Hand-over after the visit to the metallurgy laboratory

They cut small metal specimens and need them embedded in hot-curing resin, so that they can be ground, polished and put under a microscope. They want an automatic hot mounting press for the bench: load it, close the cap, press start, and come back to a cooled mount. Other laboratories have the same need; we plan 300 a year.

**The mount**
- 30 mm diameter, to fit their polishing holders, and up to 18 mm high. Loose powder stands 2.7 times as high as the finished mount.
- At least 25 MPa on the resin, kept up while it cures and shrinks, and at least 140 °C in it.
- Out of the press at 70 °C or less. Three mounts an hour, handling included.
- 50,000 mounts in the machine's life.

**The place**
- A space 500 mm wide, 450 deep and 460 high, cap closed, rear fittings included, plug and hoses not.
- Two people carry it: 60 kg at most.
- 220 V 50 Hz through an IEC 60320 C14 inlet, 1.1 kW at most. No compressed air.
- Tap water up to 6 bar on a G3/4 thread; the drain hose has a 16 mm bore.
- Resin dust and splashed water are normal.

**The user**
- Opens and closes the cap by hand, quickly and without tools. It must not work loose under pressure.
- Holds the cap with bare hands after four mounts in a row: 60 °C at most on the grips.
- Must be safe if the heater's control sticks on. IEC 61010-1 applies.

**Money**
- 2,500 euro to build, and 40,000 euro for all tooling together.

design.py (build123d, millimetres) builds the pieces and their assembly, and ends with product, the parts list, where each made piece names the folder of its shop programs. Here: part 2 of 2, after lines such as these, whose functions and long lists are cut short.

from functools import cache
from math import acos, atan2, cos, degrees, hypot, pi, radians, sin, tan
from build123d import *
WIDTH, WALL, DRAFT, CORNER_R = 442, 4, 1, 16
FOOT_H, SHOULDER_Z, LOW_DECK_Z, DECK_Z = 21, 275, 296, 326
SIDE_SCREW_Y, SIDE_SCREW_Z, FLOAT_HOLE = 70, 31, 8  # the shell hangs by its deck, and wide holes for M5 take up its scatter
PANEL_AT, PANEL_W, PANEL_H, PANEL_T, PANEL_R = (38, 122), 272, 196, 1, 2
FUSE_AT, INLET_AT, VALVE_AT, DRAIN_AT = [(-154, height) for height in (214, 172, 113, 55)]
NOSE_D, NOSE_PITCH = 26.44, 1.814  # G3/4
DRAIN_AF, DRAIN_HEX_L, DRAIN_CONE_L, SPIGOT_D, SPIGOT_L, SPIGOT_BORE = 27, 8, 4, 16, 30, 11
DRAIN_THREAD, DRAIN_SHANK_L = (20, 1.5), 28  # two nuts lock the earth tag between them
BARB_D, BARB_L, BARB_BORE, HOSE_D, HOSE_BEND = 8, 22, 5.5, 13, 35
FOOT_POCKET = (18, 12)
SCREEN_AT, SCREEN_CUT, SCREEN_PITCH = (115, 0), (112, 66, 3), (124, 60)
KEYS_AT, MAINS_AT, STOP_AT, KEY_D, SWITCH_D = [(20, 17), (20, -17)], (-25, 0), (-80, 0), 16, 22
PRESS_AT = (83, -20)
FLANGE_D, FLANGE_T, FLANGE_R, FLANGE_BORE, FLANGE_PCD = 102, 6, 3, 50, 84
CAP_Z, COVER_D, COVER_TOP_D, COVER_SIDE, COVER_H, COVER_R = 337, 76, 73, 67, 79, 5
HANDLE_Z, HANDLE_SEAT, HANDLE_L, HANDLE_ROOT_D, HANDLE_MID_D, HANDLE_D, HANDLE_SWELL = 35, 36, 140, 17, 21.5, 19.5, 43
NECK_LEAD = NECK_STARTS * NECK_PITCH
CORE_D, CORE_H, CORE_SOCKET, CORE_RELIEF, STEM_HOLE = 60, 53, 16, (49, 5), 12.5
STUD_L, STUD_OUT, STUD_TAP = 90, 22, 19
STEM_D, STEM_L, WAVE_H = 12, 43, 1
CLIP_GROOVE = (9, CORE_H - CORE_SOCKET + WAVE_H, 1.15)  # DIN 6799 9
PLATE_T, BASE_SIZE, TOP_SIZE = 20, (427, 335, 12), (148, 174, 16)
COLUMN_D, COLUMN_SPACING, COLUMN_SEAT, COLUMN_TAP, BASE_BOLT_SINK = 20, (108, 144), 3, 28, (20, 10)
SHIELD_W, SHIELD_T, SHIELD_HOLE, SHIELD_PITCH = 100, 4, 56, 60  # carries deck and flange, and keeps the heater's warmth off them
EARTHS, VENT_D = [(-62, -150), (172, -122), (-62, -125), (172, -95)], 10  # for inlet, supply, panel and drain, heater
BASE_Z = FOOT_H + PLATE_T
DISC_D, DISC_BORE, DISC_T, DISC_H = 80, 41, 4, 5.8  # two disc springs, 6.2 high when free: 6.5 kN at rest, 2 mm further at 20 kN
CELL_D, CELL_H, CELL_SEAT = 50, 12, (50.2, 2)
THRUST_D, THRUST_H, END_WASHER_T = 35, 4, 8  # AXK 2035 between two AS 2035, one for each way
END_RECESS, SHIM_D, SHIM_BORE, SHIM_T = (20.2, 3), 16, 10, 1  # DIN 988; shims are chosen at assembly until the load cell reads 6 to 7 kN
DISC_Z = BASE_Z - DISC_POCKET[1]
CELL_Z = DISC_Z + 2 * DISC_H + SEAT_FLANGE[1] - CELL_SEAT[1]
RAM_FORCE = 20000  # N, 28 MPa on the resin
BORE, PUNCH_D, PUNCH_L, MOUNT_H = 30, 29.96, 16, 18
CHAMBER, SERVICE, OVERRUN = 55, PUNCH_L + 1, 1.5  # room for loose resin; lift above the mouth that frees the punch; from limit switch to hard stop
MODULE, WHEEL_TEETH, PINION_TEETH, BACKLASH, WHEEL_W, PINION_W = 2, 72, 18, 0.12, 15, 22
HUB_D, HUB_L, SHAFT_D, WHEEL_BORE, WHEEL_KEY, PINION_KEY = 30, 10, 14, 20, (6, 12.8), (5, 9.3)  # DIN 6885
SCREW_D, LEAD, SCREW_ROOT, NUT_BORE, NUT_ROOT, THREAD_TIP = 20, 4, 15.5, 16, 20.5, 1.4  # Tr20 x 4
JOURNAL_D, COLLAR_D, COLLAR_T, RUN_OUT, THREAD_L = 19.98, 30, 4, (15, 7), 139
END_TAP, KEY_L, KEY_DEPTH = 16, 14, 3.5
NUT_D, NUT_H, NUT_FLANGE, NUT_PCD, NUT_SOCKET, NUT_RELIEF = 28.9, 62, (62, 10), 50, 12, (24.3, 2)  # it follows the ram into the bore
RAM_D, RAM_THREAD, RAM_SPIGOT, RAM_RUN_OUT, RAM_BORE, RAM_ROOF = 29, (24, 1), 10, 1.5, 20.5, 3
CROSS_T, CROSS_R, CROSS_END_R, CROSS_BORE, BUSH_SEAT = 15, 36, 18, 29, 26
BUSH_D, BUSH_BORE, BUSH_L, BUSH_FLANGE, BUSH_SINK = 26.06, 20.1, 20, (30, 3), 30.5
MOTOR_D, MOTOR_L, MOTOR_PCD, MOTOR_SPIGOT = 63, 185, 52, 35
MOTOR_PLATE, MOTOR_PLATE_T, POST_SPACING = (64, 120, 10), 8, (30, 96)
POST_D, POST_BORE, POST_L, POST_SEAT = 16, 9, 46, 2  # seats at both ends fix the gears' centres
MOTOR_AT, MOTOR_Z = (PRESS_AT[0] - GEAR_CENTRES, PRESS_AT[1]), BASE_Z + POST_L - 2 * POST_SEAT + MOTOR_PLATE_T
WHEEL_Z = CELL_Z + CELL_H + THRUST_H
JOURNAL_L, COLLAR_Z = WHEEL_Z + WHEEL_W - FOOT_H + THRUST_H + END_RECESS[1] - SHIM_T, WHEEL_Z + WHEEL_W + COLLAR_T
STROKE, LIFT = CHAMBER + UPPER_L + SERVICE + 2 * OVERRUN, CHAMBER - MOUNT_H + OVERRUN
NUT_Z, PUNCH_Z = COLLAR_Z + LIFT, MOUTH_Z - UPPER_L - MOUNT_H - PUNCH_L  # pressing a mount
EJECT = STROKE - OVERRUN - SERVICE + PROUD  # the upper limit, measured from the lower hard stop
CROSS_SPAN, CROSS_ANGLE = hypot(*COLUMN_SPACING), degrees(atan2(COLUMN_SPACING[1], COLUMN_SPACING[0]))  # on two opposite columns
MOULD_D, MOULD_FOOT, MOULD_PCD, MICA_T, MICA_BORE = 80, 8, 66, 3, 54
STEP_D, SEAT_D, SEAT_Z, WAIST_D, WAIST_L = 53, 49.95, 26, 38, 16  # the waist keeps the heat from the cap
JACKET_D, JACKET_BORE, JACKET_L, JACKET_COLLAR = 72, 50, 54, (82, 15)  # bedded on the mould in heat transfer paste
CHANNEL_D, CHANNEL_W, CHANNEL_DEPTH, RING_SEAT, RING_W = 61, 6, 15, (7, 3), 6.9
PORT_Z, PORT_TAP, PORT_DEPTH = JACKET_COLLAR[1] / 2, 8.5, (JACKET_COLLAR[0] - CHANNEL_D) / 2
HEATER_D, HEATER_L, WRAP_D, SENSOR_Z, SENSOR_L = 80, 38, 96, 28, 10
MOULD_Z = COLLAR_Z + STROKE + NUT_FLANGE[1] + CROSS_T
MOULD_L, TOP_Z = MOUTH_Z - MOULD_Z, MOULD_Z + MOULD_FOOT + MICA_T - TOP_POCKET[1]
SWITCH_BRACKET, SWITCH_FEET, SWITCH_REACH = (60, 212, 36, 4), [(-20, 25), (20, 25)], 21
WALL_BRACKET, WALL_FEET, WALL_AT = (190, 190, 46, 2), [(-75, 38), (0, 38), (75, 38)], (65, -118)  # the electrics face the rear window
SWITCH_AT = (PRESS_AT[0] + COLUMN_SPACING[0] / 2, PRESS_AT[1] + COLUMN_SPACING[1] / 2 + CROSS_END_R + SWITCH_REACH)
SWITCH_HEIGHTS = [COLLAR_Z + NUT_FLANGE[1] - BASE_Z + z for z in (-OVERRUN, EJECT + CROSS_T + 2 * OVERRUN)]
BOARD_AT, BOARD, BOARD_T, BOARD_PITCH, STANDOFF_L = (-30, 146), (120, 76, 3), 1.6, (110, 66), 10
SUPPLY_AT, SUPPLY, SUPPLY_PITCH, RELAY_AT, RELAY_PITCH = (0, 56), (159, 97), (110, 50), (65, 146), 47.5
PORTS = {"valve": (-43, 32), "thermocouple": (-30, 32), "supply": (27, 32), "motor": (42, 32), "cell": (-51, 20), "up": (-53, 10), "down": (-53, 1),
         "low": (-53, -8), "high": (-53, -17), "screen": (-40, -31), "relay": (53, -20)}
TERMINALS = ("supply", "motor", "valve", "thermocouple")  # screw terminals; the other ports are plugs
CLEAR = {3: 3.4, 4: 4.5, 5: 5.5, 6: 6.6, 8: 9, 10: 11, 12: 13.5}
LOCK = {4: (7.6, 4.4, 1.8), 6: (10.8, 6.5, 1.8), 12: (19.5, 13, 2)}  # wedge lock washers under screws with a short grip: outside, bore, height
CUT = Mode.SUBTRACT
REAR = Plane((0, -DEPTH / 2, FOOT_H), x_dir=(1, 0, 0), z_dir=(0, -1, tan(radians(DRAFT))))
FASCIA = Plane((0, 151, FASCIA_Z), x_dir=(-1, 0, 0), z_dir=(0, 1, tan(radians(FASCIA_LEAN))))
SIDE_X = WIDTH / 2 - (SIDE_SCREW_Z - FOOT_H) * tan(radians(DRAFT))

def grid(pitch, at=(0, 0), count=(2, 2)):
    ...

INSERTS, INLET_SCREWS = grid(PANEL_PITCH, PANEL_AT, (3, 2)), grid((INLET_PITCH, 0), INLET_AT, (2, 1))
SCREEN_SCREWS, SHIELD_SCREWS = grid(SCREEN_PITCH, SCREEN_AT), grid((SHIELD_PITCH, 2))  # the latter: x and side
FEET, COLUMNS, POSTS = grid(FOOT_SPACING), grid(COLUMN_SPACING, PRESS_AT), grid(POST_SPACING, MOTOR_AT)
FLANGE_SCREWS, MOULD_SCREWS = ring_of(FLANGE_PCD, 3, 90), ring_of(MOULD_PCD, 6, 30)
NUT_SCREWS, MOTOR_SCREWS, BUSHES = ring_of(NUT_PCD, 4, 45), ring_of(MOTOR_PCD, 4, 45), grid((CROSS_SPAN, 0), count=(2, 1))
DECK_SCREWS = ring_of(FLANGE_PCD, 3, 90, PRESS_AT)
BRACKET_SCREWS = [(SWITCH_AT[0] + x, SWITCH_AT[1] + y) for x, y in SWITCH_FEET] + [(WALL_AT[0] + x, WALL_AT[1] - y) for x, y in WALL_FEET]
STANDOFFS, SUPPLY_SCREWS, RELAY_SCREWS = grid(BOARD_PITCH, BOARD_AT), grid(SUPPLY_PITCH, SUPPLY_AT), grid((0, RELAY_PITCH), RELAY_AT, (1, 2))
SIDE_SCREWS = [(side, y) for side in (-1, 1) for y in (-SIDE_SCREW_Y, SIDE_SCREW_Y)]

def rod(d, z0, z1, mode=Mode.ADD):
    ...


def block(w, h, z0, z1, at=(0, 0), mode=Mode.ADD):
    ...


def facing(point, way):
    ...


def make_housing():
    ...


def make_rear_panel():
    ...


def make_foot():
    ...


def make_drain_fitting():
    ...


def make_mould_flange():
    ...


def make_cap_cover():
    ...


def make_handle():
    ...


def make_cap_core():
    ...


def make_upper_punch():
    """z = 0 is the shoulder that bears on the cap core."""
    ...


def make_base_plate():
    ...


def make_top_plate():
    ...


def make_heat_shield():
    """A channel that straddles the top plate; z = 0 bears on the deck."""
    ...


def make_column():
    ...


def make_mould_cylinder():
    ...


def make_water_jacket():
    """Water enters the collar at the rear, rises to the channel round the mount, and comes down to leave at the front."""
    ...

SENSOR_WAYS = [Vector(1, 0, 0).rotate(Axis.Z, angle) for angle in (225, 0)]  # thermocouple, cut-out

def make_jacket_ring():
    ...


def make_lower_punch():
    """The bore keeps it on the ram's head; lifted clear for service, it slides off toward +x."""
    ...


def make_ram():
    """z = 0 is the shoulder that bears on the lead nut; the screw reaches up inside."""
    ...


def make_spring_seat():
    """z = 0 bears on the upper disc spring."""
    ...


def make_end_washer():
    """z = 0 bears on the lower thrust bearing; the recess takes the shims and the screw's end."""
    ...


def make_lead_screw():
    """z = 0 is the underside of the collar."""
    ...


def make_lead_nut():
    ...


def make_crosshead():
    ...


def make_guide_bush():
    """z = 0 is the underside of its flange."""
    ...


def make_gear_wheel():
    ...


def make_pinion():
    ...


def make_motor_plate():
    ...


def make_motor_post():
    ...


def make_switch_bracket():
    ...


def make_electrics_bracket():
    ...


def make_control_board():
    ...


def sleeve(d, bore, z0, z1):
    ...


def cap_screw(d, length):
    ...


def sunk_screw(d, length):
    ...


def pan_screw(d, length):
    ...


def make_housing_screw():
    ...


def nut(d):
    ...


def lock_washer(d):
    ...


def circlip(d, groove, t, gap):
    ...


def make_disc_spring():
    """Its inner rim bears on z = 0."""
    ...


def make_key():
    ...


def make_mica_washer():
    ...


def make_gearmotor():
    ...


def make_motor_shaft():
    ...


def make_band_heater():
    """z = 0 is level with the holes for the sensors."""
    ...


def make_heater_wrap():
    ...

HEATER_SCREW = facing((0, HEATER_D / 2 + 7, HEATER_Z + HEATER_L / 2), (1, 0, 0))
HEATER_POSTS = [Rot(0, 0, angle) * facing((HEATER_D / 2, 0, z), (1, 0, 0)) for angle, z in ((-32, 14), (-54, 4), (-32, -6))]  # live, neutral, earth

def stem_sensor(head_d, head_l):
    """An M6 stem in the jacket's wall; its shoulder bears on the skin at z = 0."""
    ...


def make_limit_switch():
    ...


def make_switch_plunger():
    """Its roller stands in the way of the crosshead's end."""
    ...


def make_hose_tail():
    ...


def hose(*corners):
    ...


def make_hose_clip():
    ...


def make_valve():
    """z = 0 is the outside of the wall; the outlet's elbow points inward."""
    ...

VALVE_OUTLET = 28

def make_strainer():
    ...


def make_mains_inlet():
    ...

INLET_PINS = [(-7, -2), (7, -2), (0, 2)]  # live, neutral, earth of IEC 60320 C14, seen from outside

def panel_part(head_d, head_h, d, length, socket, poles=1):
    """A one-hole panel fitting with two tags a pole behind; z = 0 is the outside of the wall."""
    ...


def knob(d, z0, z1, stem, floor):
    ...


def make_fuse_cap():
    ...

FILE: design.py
def make_touch_screen():
    with BuildPart() as part:
        with BuildSketch():
            RectangleRounded(136, 76, 4)
            with Locations(grid(SCREEN_PITCH)):
                Circle(CLEAR[3] / 2, mode=CUT)
        extrude(amount=3)
        block(98, 56, 2.5, 3, mode=CUT)
        with BuildSketch():
            RectangleRounded(SCREEN_CUT[0] - 1, SCREEN_CUT[1] - 1, SCREEN_CUT[2])
        extrude(amount=-18)
    return part.part


def make_power_supply():
    with BuildPart() as part:
        block(*SUPPLY, 0, 30)
        block(16, SUPPLY[1], 18, 30, (SUPPLY[0] / 2 - 8, 0), CUT)
        with Locations(grid(SUPPLY_PITCH)):
            rod(4, 0, 5, CUT)
        with Locations(SUPPLY_POSTS):
            rod(7, 18, 21)
    return part.part


SUPPLY_POSTS = grid((0, -14), (SUPPLY[0] / 2 - 7.5, 10), (1, 5))  # live, neutral, earth, minus, plus
RELAY_POSTS = grid((28, 40))  # load, input plus, load, input minus: mains at the lower end, 24 V at the upper


def make_heater_relay():
    with BuildPart() as part:
        block(45, 58, 0, 23)
        with Locations(grid((0, RELAY_PITCH), count=(1, 2))):
            block(11, 12, 3, 23, mode=CUT)
            rod(CLEAR[4], 0, 3, CUT)
        with Locations(RELAY_POSTS):
            rod(7, 23, 25)
    return part.part


def make_drain_tag():
    with BuildPart() as part:
        rod(30, 0, 0.8)
        block(28, 6, 0, 0.8, (14, 0))
        rod(20.5, 0, 0.8, CUT)
    return part.part


def make_cable_clip():
    """The cables run along y."""
    with BuildPart() as part:
        block(20, 20, 0, 1.5)
        block(18, 8, 0, 10)
        block(15, 8, 1.5, 8.5, mode=CUT)
    return part.part


def make_edge_trim():
    length, t = WALL_BRACKET[0] - 10, WALL_BRACKET[3]
    with BuildPart() as part:
        block(length, t + 3, -5, 2)
        block(length, t, -5, 0, mode=CUT)
    return part.part


def make_earth_stud():
    with BuildPart() as part:
        rod(5.5, 0, 1)
        rod(4, 0, 10)
    return part.part


def wire(d, finish, start, *rest):
    """A cable from one terminal through some points to another; a terminal is its tip and a point in front of it."""
    points, through = [*start, *map(Vector, rest[:-1]), *rest[-1][::-1]], []
    for a, b in zip(points, points[1:]):
        way, length = (b - a).normalized(), (b - a).length
        first, last = a + way * 20 * (a is not points[0]), b - way * 20 * (b is not points[-1])
        stays = [first, last] if length > 50 else [a if a is points[0] else b if b is points[-1] else (a + b) / 2]
        through += [["frame", point, way] for point in stays]
    return {"d": d, "finish": finish, "through": through}


if __name__ == "__main__":
    def spot(place, x=0, y=0, z=0):
        return (place * Pos(x, y, z)).position

    def press(z):
        return Pos(*PRESS_AT, z)

    def rear(at, z=0):
        return REAR.location * Pos(*at, z)

    def fascia(at, z=0):
        return FASCIA.location * Pos(*at, z)

    def wall(at, z=0):
        """On the face of the electrics bracket."""
        return Pos(*WALL_AT, BASE_Z) * Plane.XZ.location * Pos(*at, WALL_BRACKET[3] + z)

    def wall_clip(side, y, z):
        lean = tan(radians(DRAFT))
        return Plane((side * (WIDTH / 2 - (z - FOOT_H) * lean), y, z), x_dir=(-side * lean, 0, 1), z_dir=(-side, 0, -lean)).location * Pos(0, 0, WALL) * Rot(0, 0, 90 + 90 * -side)

    over = Rot(180, 0, 0)
    cap, mould, jacket, screw = press(CAP_Z), press(MOULD_Z), press(MOULD_Z + SEAT_Z), press(WHEEL_Z + WHEEL_W)
    cross = press(NUT_Z + NUT_FLANGE[1]) * Rot(0, 0, CROSS_ANGLE)
    thrusts = [press(CELL_Z + CELL_H), press(FOOT_H) * over]
    motor = Pos(*MOTOR_AT, MOTOR_Z)
    mesh = Rot(0, 0, 180 / PINION_TEETH)
    pinion = Pos(*MOTOR_AT, WHEEL_Z + WHEEL_W + 1 - PINION_W) * mesh  # wide enough for the wheel to sink with the springs
    handles = [cap * facing((side * HANDLE_SEAT, 0, HANDLE_Z), (side, 0, 0)) for side in (-1, 1)]
    heater = jacket * Pos(0, 0, SENSOR_Z)
    sensors = [heater * facing(way * JACKET_D / 2, way) for way in SENSOR_WAYS]
    tails = [jacket * Plane((0, side * (JACKET_COLLAR[0] / 2 + 1), PORT_Z), x_dir=(-1, 0, 0), z_dir=(0, side, 0)).location for side in (-1, 1)]
    switch_bracket = Pos(*SWITCH_AT, BASE_Z) * Rot(0, 0, 180)
    switches = [switch_bracket * Pos(0, 0, z) * Plane.XZ.location for z in SWITCH_HEIGHTS]
    sides = [facing((side * (SIDE_X + 0.1), y, SIDE_SCREW_Z), (side, 0, 0)) for side, y in SIDE_SCREWS]
    valve, drain, board = rear(VALVE_AT), rear(DRAIN_AT), wall(BOARD_AT, STANDOFF_L - WALL_BRACKET[3])
    feed = [spot(tails[0], 10, 0, 11), spot(tails[0], 180, 0, 11), spot(valve, VALVE_OUTLET, 0, -100), spot(valve, VALVE_OUTLET, 0, -34)]
    waste = [spot(tails[1], 10, 0, 11), spot(tails[1], 170, 0, 11), spot(drain, 0, 0, -130), spot(drain, 0, 0, -DRAIN_SHANK_L - 2)]
    clips = [Plane(end + way * 8, x_dir=Vector(0, 0, 1).cross(way), z_dir=way).location
             for path in (feed, waste) for end, near in (path[:2], path[:1:-1]) for way in [(near - end).normalized()]]
    panel_earth = rear(PANEL_AT) * Pos(-100, -65) * over
    base_seats = [Pos(*at, FOOT_H + BASE_BOLT_SINK[1]) * over for at in COLUMNS]
    bracket_seats = [Pos(*at, BASE_Z + t) for at, t in zip(BRACKET_SCREWS, [SWITCH_BRACKET[3]] * 2 + [WALL_BRACKET[3]] * 3)]
    supply_seats = [wall(at, -WALL_BRACKET[3]) * over for at in SUPPLY_SCREWS]

    foot, column, post, bush, handle, tail, clip = (make() for make in (make_foot, make_column, make_motor_post, make_guide_bush, make_handle, make_hose_tail, make_hose_clip))
    key, button_cap, cable_clip = panel_part(19, 2, KEY_D, 26, 12.2), knob(12, -6, 4, 12, -8), make_cable_clip()
    drain_tag = rear(DRAIN_AT, -WALL - 10) * over
    plate_clip = press(TOP_Z) * Plane((TOP_SIZE[0] / 2, -58, PLATE_T / 2), x_dir=(0, 1, 0), z_dir=(1, 0, 0)).location  # holds the heater's leads off the plate's edges
    floor_clips = [Pos(x, y, BASE_Z) * Rot(0, 0, turn) for x, y, turn in ((30, 100, 90), (-60, 40, 180), (-60, -60, 180))]
    wall_clips = [wall_clip(side, y, z) for side, z in ((-1, 245), (1, 225), (-1, 195)) for y in (-70, 50)]  # mains out, mains back, signals

    assembly = Compound(children=[
        Location() * make_housing(),  # Housing-1

        rear(PANEL_AT) * make_rear_panel(),  # Rear panel-1
        *[rear(at, PANEL_T) * pan_screw(4, 5) for at in INSERTS],  # Panel screw
        *[rear(at) * sleeve(5, 4, -WALL, 0) for at in INSERTS],  # Panel insert
        panel_earth * make_earth_stud(),  # Earth stud-1
        panel_earth * Pos(0, 0, 1.8) * nut(4),  # Earth nut-1
        *[place * make_housing_screw() for place in sides],  # Housing screw
        *[Pos(at) * foot for at in FEET],  # Foot
        *[Pos(*at, FOOT_POCKET[1]) * over * sleeve(16, 8.4, 0, 1.6) for at in FEET],  # Foot washer
        *[Pos(*at, FOOT_POCKET[1] - 1.6) * over * cap_screw(8, 25) for at in FEET],  # Foot screw
        Pos(0, 0, FOOT_H) * make_base_plate(),  # Base plate-1
        *[place * sleeve(8, 4.3, 0, 0.8) for place in [Pos(*at, BASE_Z) for at in EARTHS] + [panel_earth * Pos(0, 0, 1)]],  # Earth washer
        *[Pos(*at, BASE_Z + 0.8) * pan_screw(4, 8) for at in EARTHS],  # Earth screw
        *[Pos(*at, BASE_Z - COLUMN_SEAT) * column for at in COLUMNS],  # Column
        *[place * lock_washer(12) for place in base_seats],  # Base lock washer

        *[place * Pos(0, 0, LOCK[12][2]) * cap_screw(12, 30) for place in base_seats],  # Base bolt
        press(TOP_Z) * make_top_plate(),  # Top plate-1
        *[Pos(*at, TOP_Z + PLATE_T) * cap_screw(12, 40) for at in COLUMNS],  # Top bolt
        press(DECK_Z - WALL) * Rot(0, 180, 0) * make_heat_shield(),  # Heat shield-1
        *[press(TOP_Z) * facing((x, side * (TOP_SIZE[1] / 2 + SHIELD_T), PLATE_T / 2), (0, side, 0)) * cap_screw(5, 12) for x, side in SHIELD_SCREWS],  # Shield screw

        *[place * make_disc_spring() for place in (press(DISC_Z), press(DISC_Z + 2 * DISC_H) * over)],  # Disc spring
        press(DISC_Z + 2 * DISC_H) * make_spring_seat(),  # Spring seat-1
        press(CELL_Z) * sleeve(CELL_D, 22, 0, CELL_H),  # Load cell-1
        *[place * sleeve(THRUST_D, WHEEL_BORE + 0.2, 0, THRUST_H - 1) for place in thrusts],  # Thrust bearing
        *[place * sleeve(THRUST_D, WHEEL_BORE, THRUST_H - 1, THRUST_H) for place in thrusts],  # Thrust race
        screw * make_lead_screw(),  # Lead screw-1
        screw * Pos(JOURNAL_D / 2 - KEY_DEPTH, 0, -WHEEL_W / 2) * make_key(),  # Wheel key-1
        screw * Pos(0, 0, -JOURNAL_L) * over * sleeve(SHIM_D, SHIM_BORE, 0, SHIM_T),  # End shim-1
        thrusts[1] * Pos(0, 0, THRUST_H) * make_end_washer(),  # End washer-1
        thrusts[1] * Pos(0, 0, THRUST_H + END_WASHER_T) * sunk_screw(8, 20),  # End screw-1
        press(WHEEL_Z) * make_gear_wheel(),  # Gear wheel-1
        pinion * make_pinion(),  # Pinion-1
        pinion * facing((-SHAFT_D / 2 - 8, 0, -HUB_L / 2), (-1, 0, 0)) * sleeve(5, 0, -8, 0),  # Pinion screw-1
        motor * make_gearmotor(),  # Gearmotor-1
        motor * mesh * make_motor_shaft(),  # Motor shaft-1
        motor * Pos(0, 0, -MOTOR_PLATE_T) * make_motor_plate(),  # Motor plate-1
        *[motor * Pos(*at, -MOTOR_PLATE_T) * over * sunk_screw(5, 16) for at in MOTOR_SCREWS],  # Motor screw
        *[Pos(*at, BASE_Z - POST_SEAT) * post for at in POSTS],  # Motor post
        *[Pos(*at, MOTOR_Z) * sleeve(16, 8.4, 0, 1.6) for at in POSTS],  # Post washer
        *[Pos(*at, MOTOR_Z + 1.6) * cap_screw(8, 65) for at in POSTS],  # Post screw

        press(NUT_Z) * Rot(0, 0, CROSS_ANGLE) * make_lead_nut(),  # Lead nut-1
        cross * make_crosshead(),  # Crosshead-1
        *[place * bush for place in [cross * Pos(*at, CROSS_T) for at in BUSHES] + [press(FOOT_H + BUSH_FLANGE[1]) * over]],  # Guide bush
        *[cross * Pos(*at, CROSS_T) * sunk_screw(6, 25) for at in NUT_SCREWS],  # Nut screw
        press(NUT_Z + NUT_H) * make_ram(),  # Ram-1
        press(PUNCH_Z) * make_lower_punch(),  # Lower punch-1
        press(PUNCH_Z + PUNCH_L) * sleeve(PUNCH_D, 0, 0, MOUNT_H),  # Specimen mount-1

        mould * make_mould_cylinder(),  # Mould cylinder-1
        mould * Pos(0, 0, MOULD_FOOT) * make_mica_washer(),  # Mica washer-1
        *[mould * Pos(at) * over * sunk_screw(5, 20) for at in MOULD_SCREWS],  # Mould screw
        heater * make_band_heater(),  # Band heater-1
        heater * HEATER_SCREW * Pos(0, 0, 6.5) * cap_screw(5, 20),  # Heater screw-1
        heater * HEATER_SCREW * over * Pos(0, 0, 6.5) * nut(5),  # Heater nut-1
        heater * make_heater_wrap(),  # Heater wrap-1
        sensors[0] * stem_sensor(6, 10),  # Thermocouple-1
        sensors[1] * stem_sensor(17, 12),  # Thermal cut-out-1
        jacket * make_water_jacket(),  # Water jacket-1
        jacket * Pos(0, 0, JACKET_L - RING_SEAT[1]) * make_jacket_ring(),  # Jacket ring-1
        jacket * facing((SEAT_D / 2 + 16, 0, PORT_Z), (1, 0, 0)) * sleeve(6, 0, -16, 0),  # Jacket screw-1
        *[place * tail for place in tails],  # Hose tail
        Location() * hose(*feed),  # Feed hose-1
        Location() * hose(*waste),  # Drain hose-1
        *[place * clip for place in clips],  # Hose clip
        valve * make_valve(),  # Water valve-1
        valve * sleeve(10, 0, -48, -16),  # Valve plunger-1
        valve * Rot(0, 0, 12) * make_strainer(),  # Strainer-1
        valve * sleeve(32, NOSE_D, 0, 5),  # Valve nut-1
        drain * make_drain_fitting(),  # Drain fitting-1
        drain_tag * make_drain_tag(),  # Drain tag-1
        *[drain_tag * Pos(0, 0, z) * nut(20) for z in (-10, 0.8)],  # Drain nut

        press(DECK_Z) * make_mould_flange(),  # Mould flange-1
        *[Pos(*at, DECK_Z + FLANGE_T) * sunk_screw(5, 16) for at in DECK_SCREWS],  # Flange screw
        cap * make_cap_core(),  # Cap core-1
        cap * make_cap_cover(),  # Cap cover-1
        *[place * handle for place in handles],  # Handle
        *[place * Pos(0, 0, STUD_L - STUD_OUT) * sleeve(10, 0, -STUD_L, 0) for place in handles],  # Handle stud
        cap * Pos(0, 0, CORE_SOCKET) * make_upper_punch(),  # Upper punch-1
        cap * Pos(0, 0, CORE_H) * sleeve(18, 12.5, 0, WAVE_H),  # Stem spring-1
        cap * Pos(0, 0, CORE_SOCKET + CLIP_GROOVE[1]) * circlip(18.5, CLIP_GROOVE[0], 1.1, 7.6),  # Stem clip-1

        switch_bracket * make_switch_bracket(),  # Switch bracket-1
        *[place * make_limit_switch() for place in switches],  # Limit switch
        *[place * make_switch_plunger() for place in switches],  # Switch plunger
        *[place * side * nut(12) for place in switches for side in (over, Pos(0, 0, SWITCH_BRACKET[3]))],  # Switch nut
        Pos(*WALL_AT, BASE_Z) * make_electrics_bracket(),  # Electrics bracket-1
        *[place * lock_washer(6) for place in bracket_seats],  # Bracket lock washer
        *[place * Pos(0, 0, LOCK[6][2]) * cap_screw(6, 12) for place in bracket_seats],  # Bracket screw
        *[wall(at, -WALL_BRACKET[3]) * sleeve(4.2, 3, 0, STANDOFF_L) for at in STANDOFFS],  # Standoff
        board * make_control_board(),  # Control board-1
        *[board * Pos(*at, BOARD_T) * pan_screw(3, 6) for at in grid(BOARD_PITCH)],  # Board screw
        wall(SUPPLY_AT) * make_power_supply(),  # Power supply-1
        *[place * lock_washer(4) for place in supply_seats],  # Supply lock washer
        *[place * Pos(0, 0, LOCK[4][2]) * pan_screw(4, 8) for place in supply_seats],  # Supply screw
        wall(RELAY_AT) * make_heater_relay(),  # Heater relay-1
        *[wall(at, 3) * pan_screw(4, 10) for at in RELAY_SCREWS],  # Relay screw
        *[wall(at, -WALL_BRACKET[3]) * over * nut(4) for at in RELAY_SCREWS],  # Relay nut
        Pos(*WALL_AT, BASE_Z) * Pos(0, -WALL_BRACKET[3] / 2, WALL_BRACKET[1]) * make_edge_trim(),  # Edge trim-1
        *[place * cable_clip for place in floor_clips + wall_clips + [plate_clip]],  # Cable clip

        rear(INLET_AT) * make_mains_inlet(),  # Mains inlet-1
        *[rear(INLET_AT, -12) * Pos(at) * Box(2, 4, 26) for at in INLET_PINS],  # Inlet pin
        *[place * pan_screw(3, 12) for place in [rear(at, 3) for at in INLET_SCREWS] + [fascia(at, 3) for at in SCREEN_SCREWS]],  # Fitting screw
        *[place * over * nut(3) for place in [rear(at, -WALL) for at in INLET_SCREWS] + [fascia(at, -WALL) for at in SCREEN_SCREWS]],  # Fitting nut
        rear(FUSE_AT) * panel_part(18, 4, 12, 30, 8),  # Fuse holder-1
        rear(FUSE_AT) * make_fuse_cap(),  # Fuse cap-1
        rear(FUSE_AT, -WALL) * over * nut(12),  # Fuse nut-1
        fascia(SCREEN_AT) * make_touch_screen(),  # Touch screen-1
        *[fascia(at) * key for at in KEYS_AT],  # Ram key
        *[fascia(at) * button_cap for at in KEYS_AT],  # Key button
        *[fascia(at, -WALL) * over * nut(KEY_D) for at in KEYS_AT],  # Key nut
        fascia(MAINS_AT) * panel_part(25, 2, SWITCH_D, 34, 12.2, poles=2),  # Main switch-1
        fascia(MAINS_AT) * button_cap,  # Main button-1
        fascia(STOP_AT) * panel_part(29, 4, SWITCH_D, 34, 12.2, poles=2),  # Emergency stop-1
        fascia(STOP_AT) * knob(32, 9, 21, 12, -6),  # Stop button-1
        *[fascia(at, -WALL) * over * nut(SWITCH_D) for at in (MAINS_AT, STOP_AT)],  # Button nut
    ])

    def made(name, material, finish, **more):
        return {name: {"folder": name.lower().replace(" ", "_"), "material": material, "finish": finish, **more}}

    def bought(what, **finishes):
        return {name.replace("_", " "): {"bought": what, **more} for name, more in finishes.items()}

    def look(finish, material, grams, *threads, **more):
        return {"finish": finish, "material": material, "grams": grams, **({"threads": list(threads)} if threads else {}), **more}

    def thread(male, d, pitch, z0, z1, at=(0, 0)):
        return {"male": male, "d": d, "pitch": pitch, "from": [*at, z0], "to": [*at, z1]}

    def copies(name, count):
        return [f"{name}-{k + 1}" for k in range(count)]

    def put(names, way, travel):
        return {"put": [name if name[0] == "@" or name[-1].isdigit() else f"{name}-1" for name in ([names] if isinstance(names, str) else names)], "from": Vector(way), "travel": travel}

    def group(name, first, *steps):
        return {"group": name, "steps": [{"put": first}, *steps]}

    standard = {
        "Panel screw": "ISO7045 M4x5", "Panel insert": "INSERT M4x4", "Earth nut": "ISO4032 M4",
        "Foot washer": "ISO7089 M8", "Foot screw": "ISO4762 M8x25", "Earth screw": "ISO7045 M4x8",
        "Base bolt": "ISO4762 M12x30", "Top bolt": "ISO4762 M12x40", "Shield screw": "ISO4762 M5x12", "Jacket screw": "ISO4026 M6x16",
        "Pinion screw": "ISO4026 M5x8", "Motor screw": "ISO10642 M5x16", "Post washer": "ISO7089 M8", "Post screw": "ISO4762 M8x65",
        "Nut screw": "ISO10642 M6x25", "Drain nut": "ISO4035 M20x1.5",
        "End screw": "ISO10642 M8x20", "Heater screw": "ISO4762 M5x20", "Heater nut": "ISO4032 M5",
        "Flange screw": "ISO10642 M5x16", "Stem clip": "DIN6799 9",
        "Switch nut": "ISO4035 M12x1", "Bracket screw": "ISO4762 M6x12", "Standoff": "STANDOFF M3x10", "Board screw": "ISO7045 M3x6",
        "Supply screw": "ISO7045 M4x8", "Relay screw": "ISO7045 M4x10", "Relay nut": "ISO4032 M4", "Fitting screw": "ISO7045 M3x12",
        "Fitting nut": "ISO10511 M3", "Fuse nut": "ISO4035 M12x1", "Key nut": "ISO4035 M16x1"}
    barrel, stem = thread(True, SWITCH_D, 1, 0, -20), thread(True, 6, 1, 0, -SENSOR_L)
    up, down, out, front = Vector(0, 0, 1), Vector(0, 0, -1), REAR.z_dir, FASCIA.z_dir
    X, Y = Vector(1, 0, 0), Vector(0, 1, 0)
    cap_off = 10 * 360  # under two turns free the thread; the straight lift that draws the punch out counts as further turns
    per_mm = 360 / LEAD * WHEEL_TEETH / PINION_TEETH  # degrees of the motor

    def tip(place, x, y, z, reach=12):
        return spot(place, x, y, z), spot(place, x, y, z + (reach if z >= 0 else -reach))

    def port(name, side=0):
        x, y = PORTS[name]
        if name in TERMINALS:
            return spot(board, x + 2.5 * side, y, BOARD_T + 1), spot(board, x + 2.5 * side, y + 22, 12)
        return tip(board, x + 1.25 * side, y, BOARD_T, 22)

    def tags(place, z, y=0):
        return [tip(place, x, y, z) for x in (-3.5, 3.5)]

    def held(clips, lane, way=1):
        return [spot(clip, lane, y, 5) for clip in clips for y in (-26, 26)][::way]

    inlet = [tip(rear(INLET_AT), *at, -25) for at in INLET_PINS]

    supply = [tip(wall(SUPPLY_AT), *at, 21, 14) for at in SUPPLY_POSTS]
    relay = [tip(wall(RELAY_AT), *at, 25) for at in RELAY_POSTS]
    element = [tip(heater * place, 0, 0, 14) for place in HEATER_POSTS]
    fuse, cutout = tags(rear(FUSE_AT), -36), tags(sensors[1], 29)
    mains, stop = ([tags(fascia(at), -40, y) for y in (5, -5)] for at in (MAINS_AT, STOP_AT))  # live pole, neutral pole
    earth = [tip(Pos(*at, BASE_Z), 0, 0, 4) for at in EARTHS]
    out_clips, back_clips, signal_clips = wall_clips[:2], wall_clips[2:4], wall_clips[4:]
    live, neutral, ground, hot, signal = "brown rubber", "blue rubber", "green rubber", "white silicone", "grey rubber"
    cables = [
        # The housing's looms are wired and clipped on the bench; their free ends all lie behind the rear window
        wire(2.5, live, inlet[0], (-158, -122, 212), fuse[1]),
        wire(2.5, live, fuse[0], *held(out_clips, 2), (-20, 92, 222), mains[0][1]),
        wire(2.5, neutral, inlet[1], (-152, -110, 190), *held(out_clips, -2), (-20, 96, 205), mains[1][1]),
        wire(2.5, live, mains[0][0], (52, 94, 209), stop[0][1]),
        wire(2.5, neutral, mains[1][0], (52, 98, 198), stop[1][1]),
        wire(2.5, live, stop[0][0], (98, 112, 204), (120, 142, 196), (190, 135, 205), *held(back_clips, 2, -1), (185, -156, 150), supply[0]),

        wire(2.5, neutral, stop[1][0], (96, 114, 194), (120, 145, 190), (190, 138, 199), *held(back_clips, -2, -1), (188, -158, 135), supply[1]),
        wire(2.5, ground, inlet[2], (-105, -130, 175), (-70, -146, 100), earth[0]),
        wire(2.5, ground, earth[2], (-64, -114, 125), (-62, -125, 152), (-60, -138, 125), tip(panel_earth, 0, 0, 5)),  # its loop lets the panel lie on the bench
        wire(2.5, ground, earth[2], (-100, -130, 68), tip(drain_tag, 25, 0, 0.8)),
        *[wire(1.6, signal, tip(valve, 6 * side, 10, -73), (-150 + 6 * side, -92, 175), (-90, -118 + side, 225), (-30, -134 + side, 243), port("valve", side)) for side in (-1, 1)],
        *[wire(1.6, signal, tag, (-60, 98, 190 + lane), *held(signal_clips, lane, -1), (-120, -104, 200 + lane), (-50, -154, spot(board, *PORTS[name]).Z + side), port(name, side))
          for k, (at, name) in enumerate(zip(KEYS_AT, ("up", "down"))) for tag, side in zip(tags(fascia(at), -32), (-1, 1)) for lane in [4 - 4 * k + side]],
        wire(4, signal, tip(fascia(SCREEN_AT), 45, -15, -18), *held(signal_clips, -5, -1), (-120, -104, 190), (-50, -154, 156), port("screen")),
        # The frame's wiring
        wire(2.5, live, supply[0], (126, -158, 150), relay[0]),
        wire(2.5, hot, relay[2], (168, -150, 180), (170, -108, 198), *held([plate_clip], -4), (176, -50, 284), cutout[0]),
        wire(2.5, hot, cutout[1], (158, -40, 302), element[0]),
        wire(2.5, hot, element[1], (148, -88, 296), *held([plate_clip], 0, -1), (172, -108, 185), (172, -152, 135), supply[1]),
        wire(2.5, "green silicone", earth[3], *held([plate_clip], 4), (154, -64, 286), element[2]),
        wire(2.5, ground, earth[1], (170, -152, 95), supply[2]),
        wire(3, "black rubber", supply[3], (104, -157, 125), (102, -150, 238), port("supply", 1)),
        wire(3, "red rubber", supply[4], (99, -160, 118), (98, -156, 242), port("supply", -1)),
        *[wire(3, colour, tip(motor, -15, 10 * side, MOTOR_L + 6, 8), (-10 + 5 * side, -70, 294), (14 + 5 * side, -124, 270), port("motor", side))
          for side, colour in ((-1, "black rubber"), (1, "red rubber"))],  # red on J2.1: plus there turns the shaft clockwise, seen from its end, and the ram rises
        *[wire(1.6, signal, relay[k], port("relay", side)) for k, side in ((1, -1), (3, 1))],
        *[wire(1.6, hot, tip(sensors[0], side, 0, 27), (8 + 2 * side, -112, 280), port("thermocouple", side)) for side in (-1, 1)],
        wire(4, signal, tip(press(CELL_Z + CELL_H / 2) * facing((0, 0, 0), Y), 0, 0, CELL_D / 2), (80, 80, 48), *held(floor_clips, -5), (-42, -104, 70), (-40, -112, 200), (-38, -150, 207), port("cell")),
        *[wire(1.6, signal, tip(place, 3.5 * side, 0, 28, 7), (100 - lane, 130, 70), *held(floor_clips, lane), (-48 - lane, -104, 70), (-46 - lane, -112, 165), (-42 - lane, -150, 172), port(name, side))
          for k, (place, name) in enumerate(zip(switches, ("low", "high"))) for side in (-1, 1) for lane in [4 * k + side + 1]],
    ]

    product = {
        "name": "Hot mounting press", "yearly": 300,
        "pieces": {
            **made("Housing", "PA6 V0", "#f4f4f0 plastic"),
            **made("Rear panel", "steel DC01", "#eeeef0 paint"),
            **made("Foot", "rubber NBR", "black rubber"),
            **made("Drain fitting", "brass C360", "brass"),
            **made("Mould flange", "mild steel S235", "chrome"),
            **made("Cap cover", "bakelite", "black plastic"),
            **made("Handle", "bakelite", "black plastic"),
            **made("Cap core", "steel C45", "blackened steel"),
            **made("Upper punch", "stainless steel 420", "stainless steel"),
            **made("Base plate", "structural steel S355", "zinc steel"),
            **made("Top plate", "structural steel S355", "zinc steel"),
            **made("Column", "hardened shaft steel", "steel"),
            **made("Mould cylinder", "stainless steel 420", "blackened steel"),
            **made("Heat shield", "galvanised steel DX51D", "zinc steel"),
            **made("Water jacket", "brass C360", "brass"),
            **made("Jacket ring", "brass C360", "brass"),
            **made("Lower punch", "stainless steel 420", "stainless steel"),
            **made("Ram", "alloy steel 42CrMo4", "blackened steel", threads=[thread(True, *RAM_THREAD, -RAM_SPIGOT, -RAM_RUN_OUT)]),
            **made("Spring seat", "alloy steel 42CrMo4", "blackened steel"),
            **made("End washer", "steel C45", "blackened steel"),
            **made("Lead screw", "alloy steel 42CrMo4", "steel"),
            **made("Lead nut", "phosphor bronze", "bronze", threads=[thread(False, *RAM_THREAD, NUT_H - RAM_RUN_OUT, NUT_H - NUT_SOCKET + NUT_RELIEF[1])]),
            **made("Crosshead", "mild steel S235", "zinc steel"),
            **made("Guide bush", "phosphor bronze", "bronze"),
            **made("Gear wheel", "case-hardening steel 16MnCr5", "blackened steel"),
            **made("Pinion", "case-hardening steel 16MnCr5", "blackened steel"),
            **made("Motor plate", "mild steel S235", "zinc steel"),
            **made("Motor post", "free-cutting steel 11SMnPb30", "blackened steel"),
            **made("Switch bracket", "galvanised steel DX51D", "zinc steel"),
            **made("Electrics bracket", "galvanised steel DX51D", "zinc steel"),
            **made("Control board", "FR4", "green plastic"),
            **{name: {"bought": what} for name, what in standard.items()},
            **bought("ISO10642 M5x20", Mould_screw={"finish": "stainless steel", "material": "stainless steel"}),  # A2, which passes little heat to the top plate
            **bought("stud DIN 976 M10x90, A4-80", Handle_stud=look("stainless steel", "stainless steel", 45, thread(True, 10, 1.5, 0, -STUD_L))),  # passes little heat to the grip
            **bought("wave spring washer 18x12.5x0.25, 1.8 high when free", Stem_spring=look("stainless steel", "stainless spring steel", 0.3)),
            **bought("disc spring DIN 2093 80x41x4, 6.2 high when free, 22.9 kN", Disc_spring=look("blackened steel", "spring steel", 116)),
            **bought("shim ring DIN 988 10x16x1", End_shim=look("steel", "spring steel", 1)),
            **bought("weld stud M4x10", Earth_stud=look("steel", "steel", 1, thread(True, 4, 0.7, 1, 10))),
            **bought("through-hole load cell 30 kN", Load_cell=look("stainless steel", "stainless steel", 130)),
            **bought("needle thrust bearing AXK 2035 with washers, 46 kN static", Thrust_bearing=look("steel", "bearing steel", 10), Thrust_race=look("steel", "bearing steel", 5)),
            **bought("parallel key DIN 6885 A 6x6x14", Wheel_key=look("steel", "steel", 4)),
            **bought("toothed lock washer DIN 6797 M4", Earth_washer=look("zinc steel", "spring steel", 0.3)),
            **bought("wedge lock washer DIN 25201 M12", Base_lock_washer=look("zinc steel", "steel", 2.3)),
            **bought("wedge lock washer DIN 25201 M6", Bracket_lock_washer=look("zinc steel", "steel", 0.7)),
            **bought("wedge lock washer DIN 25201 M4", Supply_lock_washer=look("zinc steel", "steel", 0.4)),
            **bought("flanged button head screw ISO 7380-2 M5x16", Housing_screw=look("zinc steel", "steel", 3.5, thread(True, 5, 0.8, 0, -16))),
            **bought("planetary gearmotor 24 V 100 W, 4.9 A, 50:1, 67 rpm, 11 N m",
                     Gearmotor=look("dark grey paint", "steel", 3300, *[thread(False, 5, 0.8, 0, 12, at) for at in MOTOR_SCREWS]), Motor_shaft=look("steel", "steel", 70)),
            **bought("phenolic specimen mount 30 mm", Specimen_mount=look("#2f6b3a plastic", "bakelite", 20, prop=True)),
            **bought("mica washer 80x54x3", Mica_washer=look("#b9a98a plastic", "mica", 16)),
            **bought("mineral-insulated band heater 220 V 700 W, 72x38", Band_heater=look("stainless steel", "stainless steel", 200)),
            **bought("strap-on mineral fibre insulation 80x38x8", Heater_wrap=look("#d8d4c8 fabric", "mineral fibre felt", 20)),
            **bought("screw-in thermocouple type K, M6", Thermocouple=look("stainless steel", "stainless steel", 15, stem)),
            **bought("manual-reset thermal cut-out 250 V 10 A 215 C, M6", **{"Thermal_cut-out": look("white ceramic", "ceramic", 15, stem)}),
            **bought("elbow hose tail M10x1 taper, 8 mm", Hose_tail=look("stainless steel", "stainless steel 316", 25, thread(True, 10, 1, 0, -8))),
            **bought("reinforced silicone hose 8x13, 10 bar, feed", Feed_hose=look("#3b6fb5 rubber", "silicone", 35, flexible=True, tube=HOSE_D)),
            **bought("reinforced silicone hose 8x13, 10 bar, drain", Drain_hose=look("#b5483b rubber", "silicone", 50, flexible=True, tube=HOSE_D)),
            **bought("screw hose clip 11-13 mm", Hose_clip=look("stainless steel", "stainless steel", 2)),
            **bought("solenoid water valve G3/4, 24 V 5 W, normally closed",
                     Water_valve=look("#f1efdf plastic", "PA6", 110, thread(True, NOSE_D, NOSE_PITCH, -WALL, 16)),
                     Valve_plunger=look("stainless steel", "stainless steel", 15), Strainer=look("#7d9aa5 plastic", "PP", 1)),
            **bought("knurled back nut G3/4", Valve_nut=look("#f1efdf plastic", "PA6", 2, thread(False, NOSE_D, NOSE_PITCH, 0, 5))),
            **bought("limit switch M12 with roller plunger, normally closed, 24 V",
                     Limit_switch=look("nickel", "brass", 18, thread(True, 12, 1, -8, 24)), Switch_plunger=look("steel", "steel", 5)),
            **bought("power supply 220 V to 24 V 150 W", Power_supply=look("aluminium", "aluminium", 480, *[thread(False, 4, 0.7, 0, 5, at) for at in grid(SUPPLY_PITCH)])),
            **bought("earthing tag M20", Drain_tag=look("brass", "brass", 3)),
            **bought("self-adhesive cable clip 20x20, adhesive for 120 C", Cable_clip=look("white plastic", "PA6", 1)),
            **bought("adhesive-lined edge trim for 2 mm sheet", Edge_trim=look("black rubber", "rubber EPDM", 15)),
            **bought("solid-state relay 250 V 10 A", Heater_relay=look("black plastic", "PBT", 100)),
            **bought("mains inlet IEC 60320 C14 250 V 10 A", Mains_inlet=look("black plastic", "PA6", 10), Inlet_pin=look("nickel", "brass", 2)),
            **bought("panel fuse holder 5x20 with fuse T6.3 A 250 V",
                     Fuse_holder=look("black plastic", "bakelite", 8, thread(True, 12, 1, 0, -16), thread(False, 8, 1, 4, -4)),
                     Fuse_cap=look("grey plastic", "bakelite", 2, thread(True, 8, 1, 4, -4))),
            **bought("serial touch screen 4.3 inch, 5 V 2 W", Touch_screen=look("black plastic", "ABS", 150)),
            **bought("push button 16 mm, momentary, 24 V", Ram_key=look("black plastic", "PA6", 6, thread(True, KEY_D, 1, 0, -20)), Key_button=look("grey plastic", "PC", 2)),
            **bought("mains switch 22 mm, double-pole, latching, 250 V 10 A", Main_switch=look("black plastic", "PA6", 10, barrel), Main_button=look("green plastic", "PC", 2)),
            **bought("panel nut M22x1", Button_nut=look("black plastic", "PA6", 2, thread(False, SWITCH_D, 1, 0, 4))),
            **bought("emergency stop switch 22 mm, double-pole, latching, 250 V 10 A", Emergency_stop=look("yellow plastic", "PA6", 15, barrel), Stop_button=look("red plastic", "PC", 8)),
        },
        "bodies": {
            "frame": ["Base plate-1"],
            "pinion": ["Motor shaft-1", "Pinion-1", "Pinion screw-1"],
            "screw": ["Lead screw-1", "Gear wheel-1", "Wheel key-1", *copies("Thrust race", 2), "End shim-1", "End washer-1", "End screw-1"],
            "ram": ["Lead nut-1", "Crosshead-1", *copies("Guide bush", 2), *copies("Nut screw", 4), "Ram-1", "Lower punch-1", "Specimen mount-1"],
            "cap": ["Cap core-1", "Cap cover-1", *copies("Handle", 2), *copies("Handle stud", 2), "Upper punch-1", "Stem spring-1", "Stem clip-1"],
            "plunger": ["Valve plunger-1"], "low roller": ["Switch plunger-1"], "high roller": ["Switch plunger-2"],
            "up button": ["Key button-1"], "down button": ["Key button-2"], "mains button": ["Main button-1"], "stop button": ["Stop button-1"]},
        "joins": [
            *[[name, "Housing-1", "press"] for name in copies("Panel insert", 6)],  # knurled and set hot
            *[[name, "Electrics bracket-1", "press"] for name in copies("Standoff", 4)],
            *[[name, "Crosshead-1", "press"] for name in copies("Guide bush", 2)],
            *[[f"Handle-{k}", f"Handle stud-{k}", "overmould"] for k in (1, 2)],
            *[[name, pipe, "clamp"] for name, pipe in zip(copies("Hose clip", 4), ["Feed hose-1"] * 2 + ["Drain hose-1"] * 2)],
            *[[pipe, barb, "press"] for pipe, barb in (("Feed hose-1", "Hose tail-1"), ("Feed hose-1", "Water valve-1"),
                                                       ("Drain hose-1", "Hose tail-2"), ("Drain hose-1", "Drain fitting-1"))],  # stretched over barbs
            *[[name, place, "glue"] for name, place in zip(copies("Cable clip", 10), ["Base plate-1"] * 3 + ["Housing-1"] * 6 + ["Top plate-1"])],
            ["Edge trim-1", "Electrics bracket-1", "glue"],
            ["End screw-1", "Lead screw-1", "glue"], ["Pinion screw-1", "Pinion-1", "glue"], ["Ram-1", "Lead nut-1", "glue"],  # thread locker, here and on the screws below
            *[[name, "Lead nut-1", "glue"] for name in copies("Nut screw", 4)],
            *[[name, "Gearmotor-1", "glue"] for name in copies("Motor screw", 4)],
            *[[name, "Base plate-1", "glue"] for name in copies("Foot screw", 4)],
            ["Guide bush-3", "Base plate-1", "press"], ["Jacket ring-1", "Water jacket-1", "braze"],  # with a ring of silver filler, under gas
            ["Band heater-1", "Water jacket-1", "clamp"], ["Heater wrap-1", "Band heater-1", "tie"], ["Specimen mount-1", "Lower punch-1", "rests"],
            ["Earth stud-1", "Rear panel-1", "weld"]],  # capacitor-discharge stud weld
        "joints": [
            {"name": "cap", "type": "screw", "on": "frame", "moves": "cap", "at": spot(cap), "axis": up, "pitch": NECK_LEAD, "range": [0, cap_off], "comes_out": True},
            # The ram presses with the cap on; only its travel beyond the upper punch waits for the cap.
            # The screw, wheel and load cell sink on the disc springs under load; they stand at rest here
            {"name": "motor", "type": "hinge", "on": "frame", "moves": "pinion", "at": spot(motor), "axis": up,
             "range": [-LIFT * per_mm, (STROKE - LIFT) * per_mm], "after": {"cap": cap_off}},
            {"name": "screw", "type": "hinge", "on": "frame", "moves": "screw", "at": spot(screw), "axis": up},
            {"name": "ram", "type": "slide", "on": "frame", "moves": "ram", "at": spot(cross), "axis": up, "range": [-LIFT, STROKE - LIFT], "after": {"cap": cap_off}},
            {"name": "valve", "type": "slide", "on": "frame", "moves": "plunger", "at": spot(valve), "axis": -out, "range": [0, 4]},
            *[{"name": f"{end} limit", "type": "slide", "on": "frame", "moves": f"{end} roller", "at": spot(place), "axis": Y, "range": [0, 3]}
              for end, place in zip(("low", "high"), switches)],
            *[{"name": name, "type": "slide", "on": "frame", "moves": f"{name} button", "at": spot(fascia(at)), "axis": -front, "range": [0, travel]}
              for name, at, travel in (("up", KEYS_AT[0], 2), ("down", KEYS_AT[1], 2), ("mains", MAINS_AT, 2), ("stop", STOP_AT, 4))]],
        "couples": [
            {"follows": "screw", "drive": "motor", "ratio": -PINION_TEETH / WHEEL_TEETH, "between": ["Gear wheel-1", "Pinion-1"]},
            {"follows": "ram", "drive": "screw", "ratio": -LEAD / 360, "between": ["Lead nut-1", "Lead screw-1"]}],
        "followers": [{"joint": f"{end} limit", "between": [name, "Crosshead-1"], "toward": -1} for end, name in zip(("low", "high"), copies("Switch plunger", 2))],
        "stops": [
            {"joint": "cap", "at": 0, "between": ["Cap core-1", "Mould cylinder-1"]},
            {"joint": "ram", "at": -LIFT, "between": ["Lead nut-1", "Lead screw-1"]},
            {"joint": "ram", "at": STROKE - LIFT, "between": ["Crosshead-1", "Mould cylinder-1"]}],
        "cables": cables,
        "order": [
            {"put": ["Base plate-1"]},
            put(copies("Foot", 4), down, 30), put(copies("Foot washer", 4), down, 30), put(copies("Foot screw", 4), down, 40),
            put(copies("Earth washer", 4), up, 10), put(copies("Earth screw", 4), up, 20), put(copies("Cable clip", 3), up, 15),
            put("Guide bush-3", down, 25), put("Disc spring-1", up, 20), put("Disc spring-2", up, 20), put("Spring seat", up, 20), put("Load cell", up, 20),
            put(["Thrust bearing-1", "Thrust race-1"], up, 20),
            group("screw", ["Lead screw-1"], put("Wheel key", X, 20), put("Gear wheel", down, 70)),
            put("@screw", up, 70), put(["Thrust bearing-2", "Thrust race-2"], down, 15),
            group("end", ["End washer-1"], put("End shim", up, 10)), put("@end", down, 15), put("End screw", down, 25),
            put(copies("Column", 4), up, 20), put(copies("Base lock washer", 4), down, 20), put(copies("Base bolt", 4), down, 50),
            group("drive", ["Gearmotor-1", "Motor shaft-1"], put("Motor plate", down, 50), put(copies("Motor screw", 4), down, 30),
                  put("Pinion", down, 40), put("Pinion screw", spot(mesh, -1), 20)),
            put(copies("Motor post", 4), up, 50), put("@drive", up, 280), put(copies("Post washer", 4), up, 200), put(copies("Post screw", 4), up, 200),
            group("ram", ["Crosshead-1"], put(copies("Guide bush", 2), up, 30), put("Lead nut", down, 70), put(copies("Nut screw", 4), up, 40),
                  put("Ram", up, 20), put("Lower punch", X, 40)),
            put("@ram", up, 220),  # the screw is turned into the nut as the bushes slide down
            group("jacket", ["Water jacket-1"], put("Jacket ring", up, 10), put("Hose tail-1", -Y, 20), put("Hose tail-2", Y, 20),
                  put("Band heater", up, 50), put("Heater screw", X, 30), put("Heater nut", -X, 20), {"put": ["Heater wrap-1"], "in_place": "wound"},
                  put("Thermocouple", SENSOR_WAYS[0], 30), put("Thermal cut-out", SENSOR_WAYS[1], 30)),
            group("mould", ["Mould cylinder-1"], put("Mica washer", up, 120), put("Top plate", up, 120), put(copies("Mould screw", 6), down, 30),
                  put("@jacket", up, 100), put("Jacket screw", X, 25)),
            put("@mould", up, 100), put(copies("Top bolt", 4), up, 50),
            {"put": ["Feed hose-1", "Drain hose-1"], "in_place": "threaded"},  # on the jacket's tails; the other ends wait for the housing
            {"put": ["Hose clip-1"], "along": "Feed hose-1"}, {"put": ["Hose clip-3"], "along": "Drain hose-1"},
            put("Heat shield", up, 120), put(["Shield screw-1", "Shield screw-3"], -Y, 20), put(["Shield screw-2", "Shield screw-4"], Y, 20),
            group("limits", ["Switch bracket-1"], put(["Limit switch-1", "Switch plunger-1"], Y, 30), put(["Limit switch-2", "Switch plunger-2"], Y, 30),
                  put(["Switch nut-1", "Switch nut-3"], -Y, 30), put(["Switch nut-2", "Switch nut-4"], Y, 30)),
            put("@limits", Y, 70), put(copies("Bracket lock washer", 2), up, 220), put(copies("Bracket screw", 2), up, 220),
            put("Cable clip-10", X, 15),
            group("electrics", ["Electrics bracket-1"], put(copies("Standoff", 4), Y, 20), put("Control board", -Y, 20), put(copies("Board screw", 4), -Y, 20),
                  put("Power supply", -Y, 60), put(copies("Supply lock washer", 4), Y, 20), put(copies("Supply screw", 4), Y, 20),
                  put("Heater relay", -Y, 60), put(copies("Relay screw", 2), -Y, 40), put(copies("Relay nut", 2), Y, 20), put("Edge trim", up, 15)),
            put("@electrics", -Y, 60), put(copies("Bracket lock washer", 5)[2:], up, 200), put(copies("Bracket screw", 5)[2:], up, 200),
            group("housing", ["Housing-1"], put(copies("Panel insert", 6), out, 15),
                  put([f"Cable clip-{k}" for k in (4, 5, 8, 9)], X, 15), put(["Cable clip-6", "Cable clip-7"], -X, 15),
                  put(["Mains inlet", *copies("Inlet pin", 3)], out, 35), put(copies("Fitting screw", 2), out, 20), put(copies("Fitting nut", 2), -out, 30),
                  put(["Fuse holder", "Fuse cap"], out, 45), put("Fuse nut", -out, 45),
                  put(["Water valve", "Valve plunger", "Strainer"], -out, 30), put("Valve nut", out, 25),
                  put("Drain fitting", out, 50), put("Drain nut-1", -out, 55), put("Drain tag", -out, 45), put("Drain nut-2", -out, 45),
                  put("Touch screen", front, 30), put(copies("Fitting screw", 6)[2:], front, 20), put(copies("Fitting nut", 6)[2:], -front, 25),
                  put(["Ram key-1", "Key button-1"], front, 40), put(["Ram key-2", "Key button-2"], front, 40),
                  put(["Main switch", "Main button"], front, 50), put(["Emergency stop", "Stop button"], front, 50),
                  put(copies("Key nut", 2), -front, 35), put(copies("Button nut", 2), -front, 45)),
            put("@housing", up, 350),  # its looms and the hoses' free ends are then joined through the rear window
            {"put": ["Hose clip-2"], "along": "Feed hose-1"}, {"put": ["Hose clip-4"], "along": "Drain hose-1"},
            put("Mould flange", up, 40), put(copies("Flange screw", 3), up, 40),
            put(copies("Housing screw", 2), -X, 20), put(copies("Housing screw", 4)[2:], X, 20),
            put("Specimen mount", up, 90),
            group("left handle", ["Handle stud-1"], put("Handle-1", -X, 80)), group("right handle", ["Handle stud-2"], put("Handle-2", X, 80)),
            group("cap", ["Cap core-1"], put("Upper punch", down, 70), put("Stem spring", up, 15), put("Stem clip", -X, 30), put("Cap cover", up, 70),
                  put("@left handle", -X, 30), put("@right handle", X, 30)),
            {**put("@cap", up, 70), "lead": NECK_LEAD, "at": spot(cap)},
            group("panel", ["Rear panel-1"], put("Earth stud", -out, 15), put("Earth washer-5", -out, 15), put("Earth nut", -out, 15)),
            put("@panel", out, 30), put(copies("Panel screw", 6), out, 15)],
        "show": [
            {"move": {"motor": (OVERRUN - LIFT) * per_mm}, "seconds": 1}, {"move": {"motor": 0}, "seconds": 1},
            {"move": {"valve": 4}, "seconds": 0.3}, {"move": {"valve": 0}, "seconds": 0.3}, {"move": {"motor": -per_mm}, "seconds": 0.2},
            {"move": {"cap": cap_off}, "seconds": 1.8}, {"move": {"motor": (EJECT - LIFT) * per_mm}, "seconds": 1.8}],

        "spec": {
            "size": [WIDTH / 2 + PRESS_AT[0] + HANDLE_SEAT + HANDLE_L, None, CAP_Z + COVER_H], "grams": 52000, "volts": 220, "watts": 970, "hot": {"Band heater-1": 250, "Heater wrap-1": 120, "Heater relay-1": 60},
            "mates": [["Water valve-1", "G3/4"], ["Mains inlet-1", "holes 40"]],
            "work": [{"drive": "motor", "by": "motor", "out": "ram", "travel": STROKE, "newtons": RAM_FORCE, "rated": 11000}],
            "loads": [{"on": "Lower punch-1", "newtons": RAM_FORCE, "way": down}, {"on": "Upper punch-1", "newtons": RAM_FORCE, "way": up},
                      {"joint": "cap", "newtons": 250}, {"in": "Water jacket-1", "bar": 6}],
            "flows": [{"of": "water", "bar": 6, "in": spot(valve, 0, 5, 13), "out": spot(drain, 0, 0, SPIGOT_L - 3), "open": {"valve": 4}, "shut": {"valve": 0}, "bore": 5}]},
    }
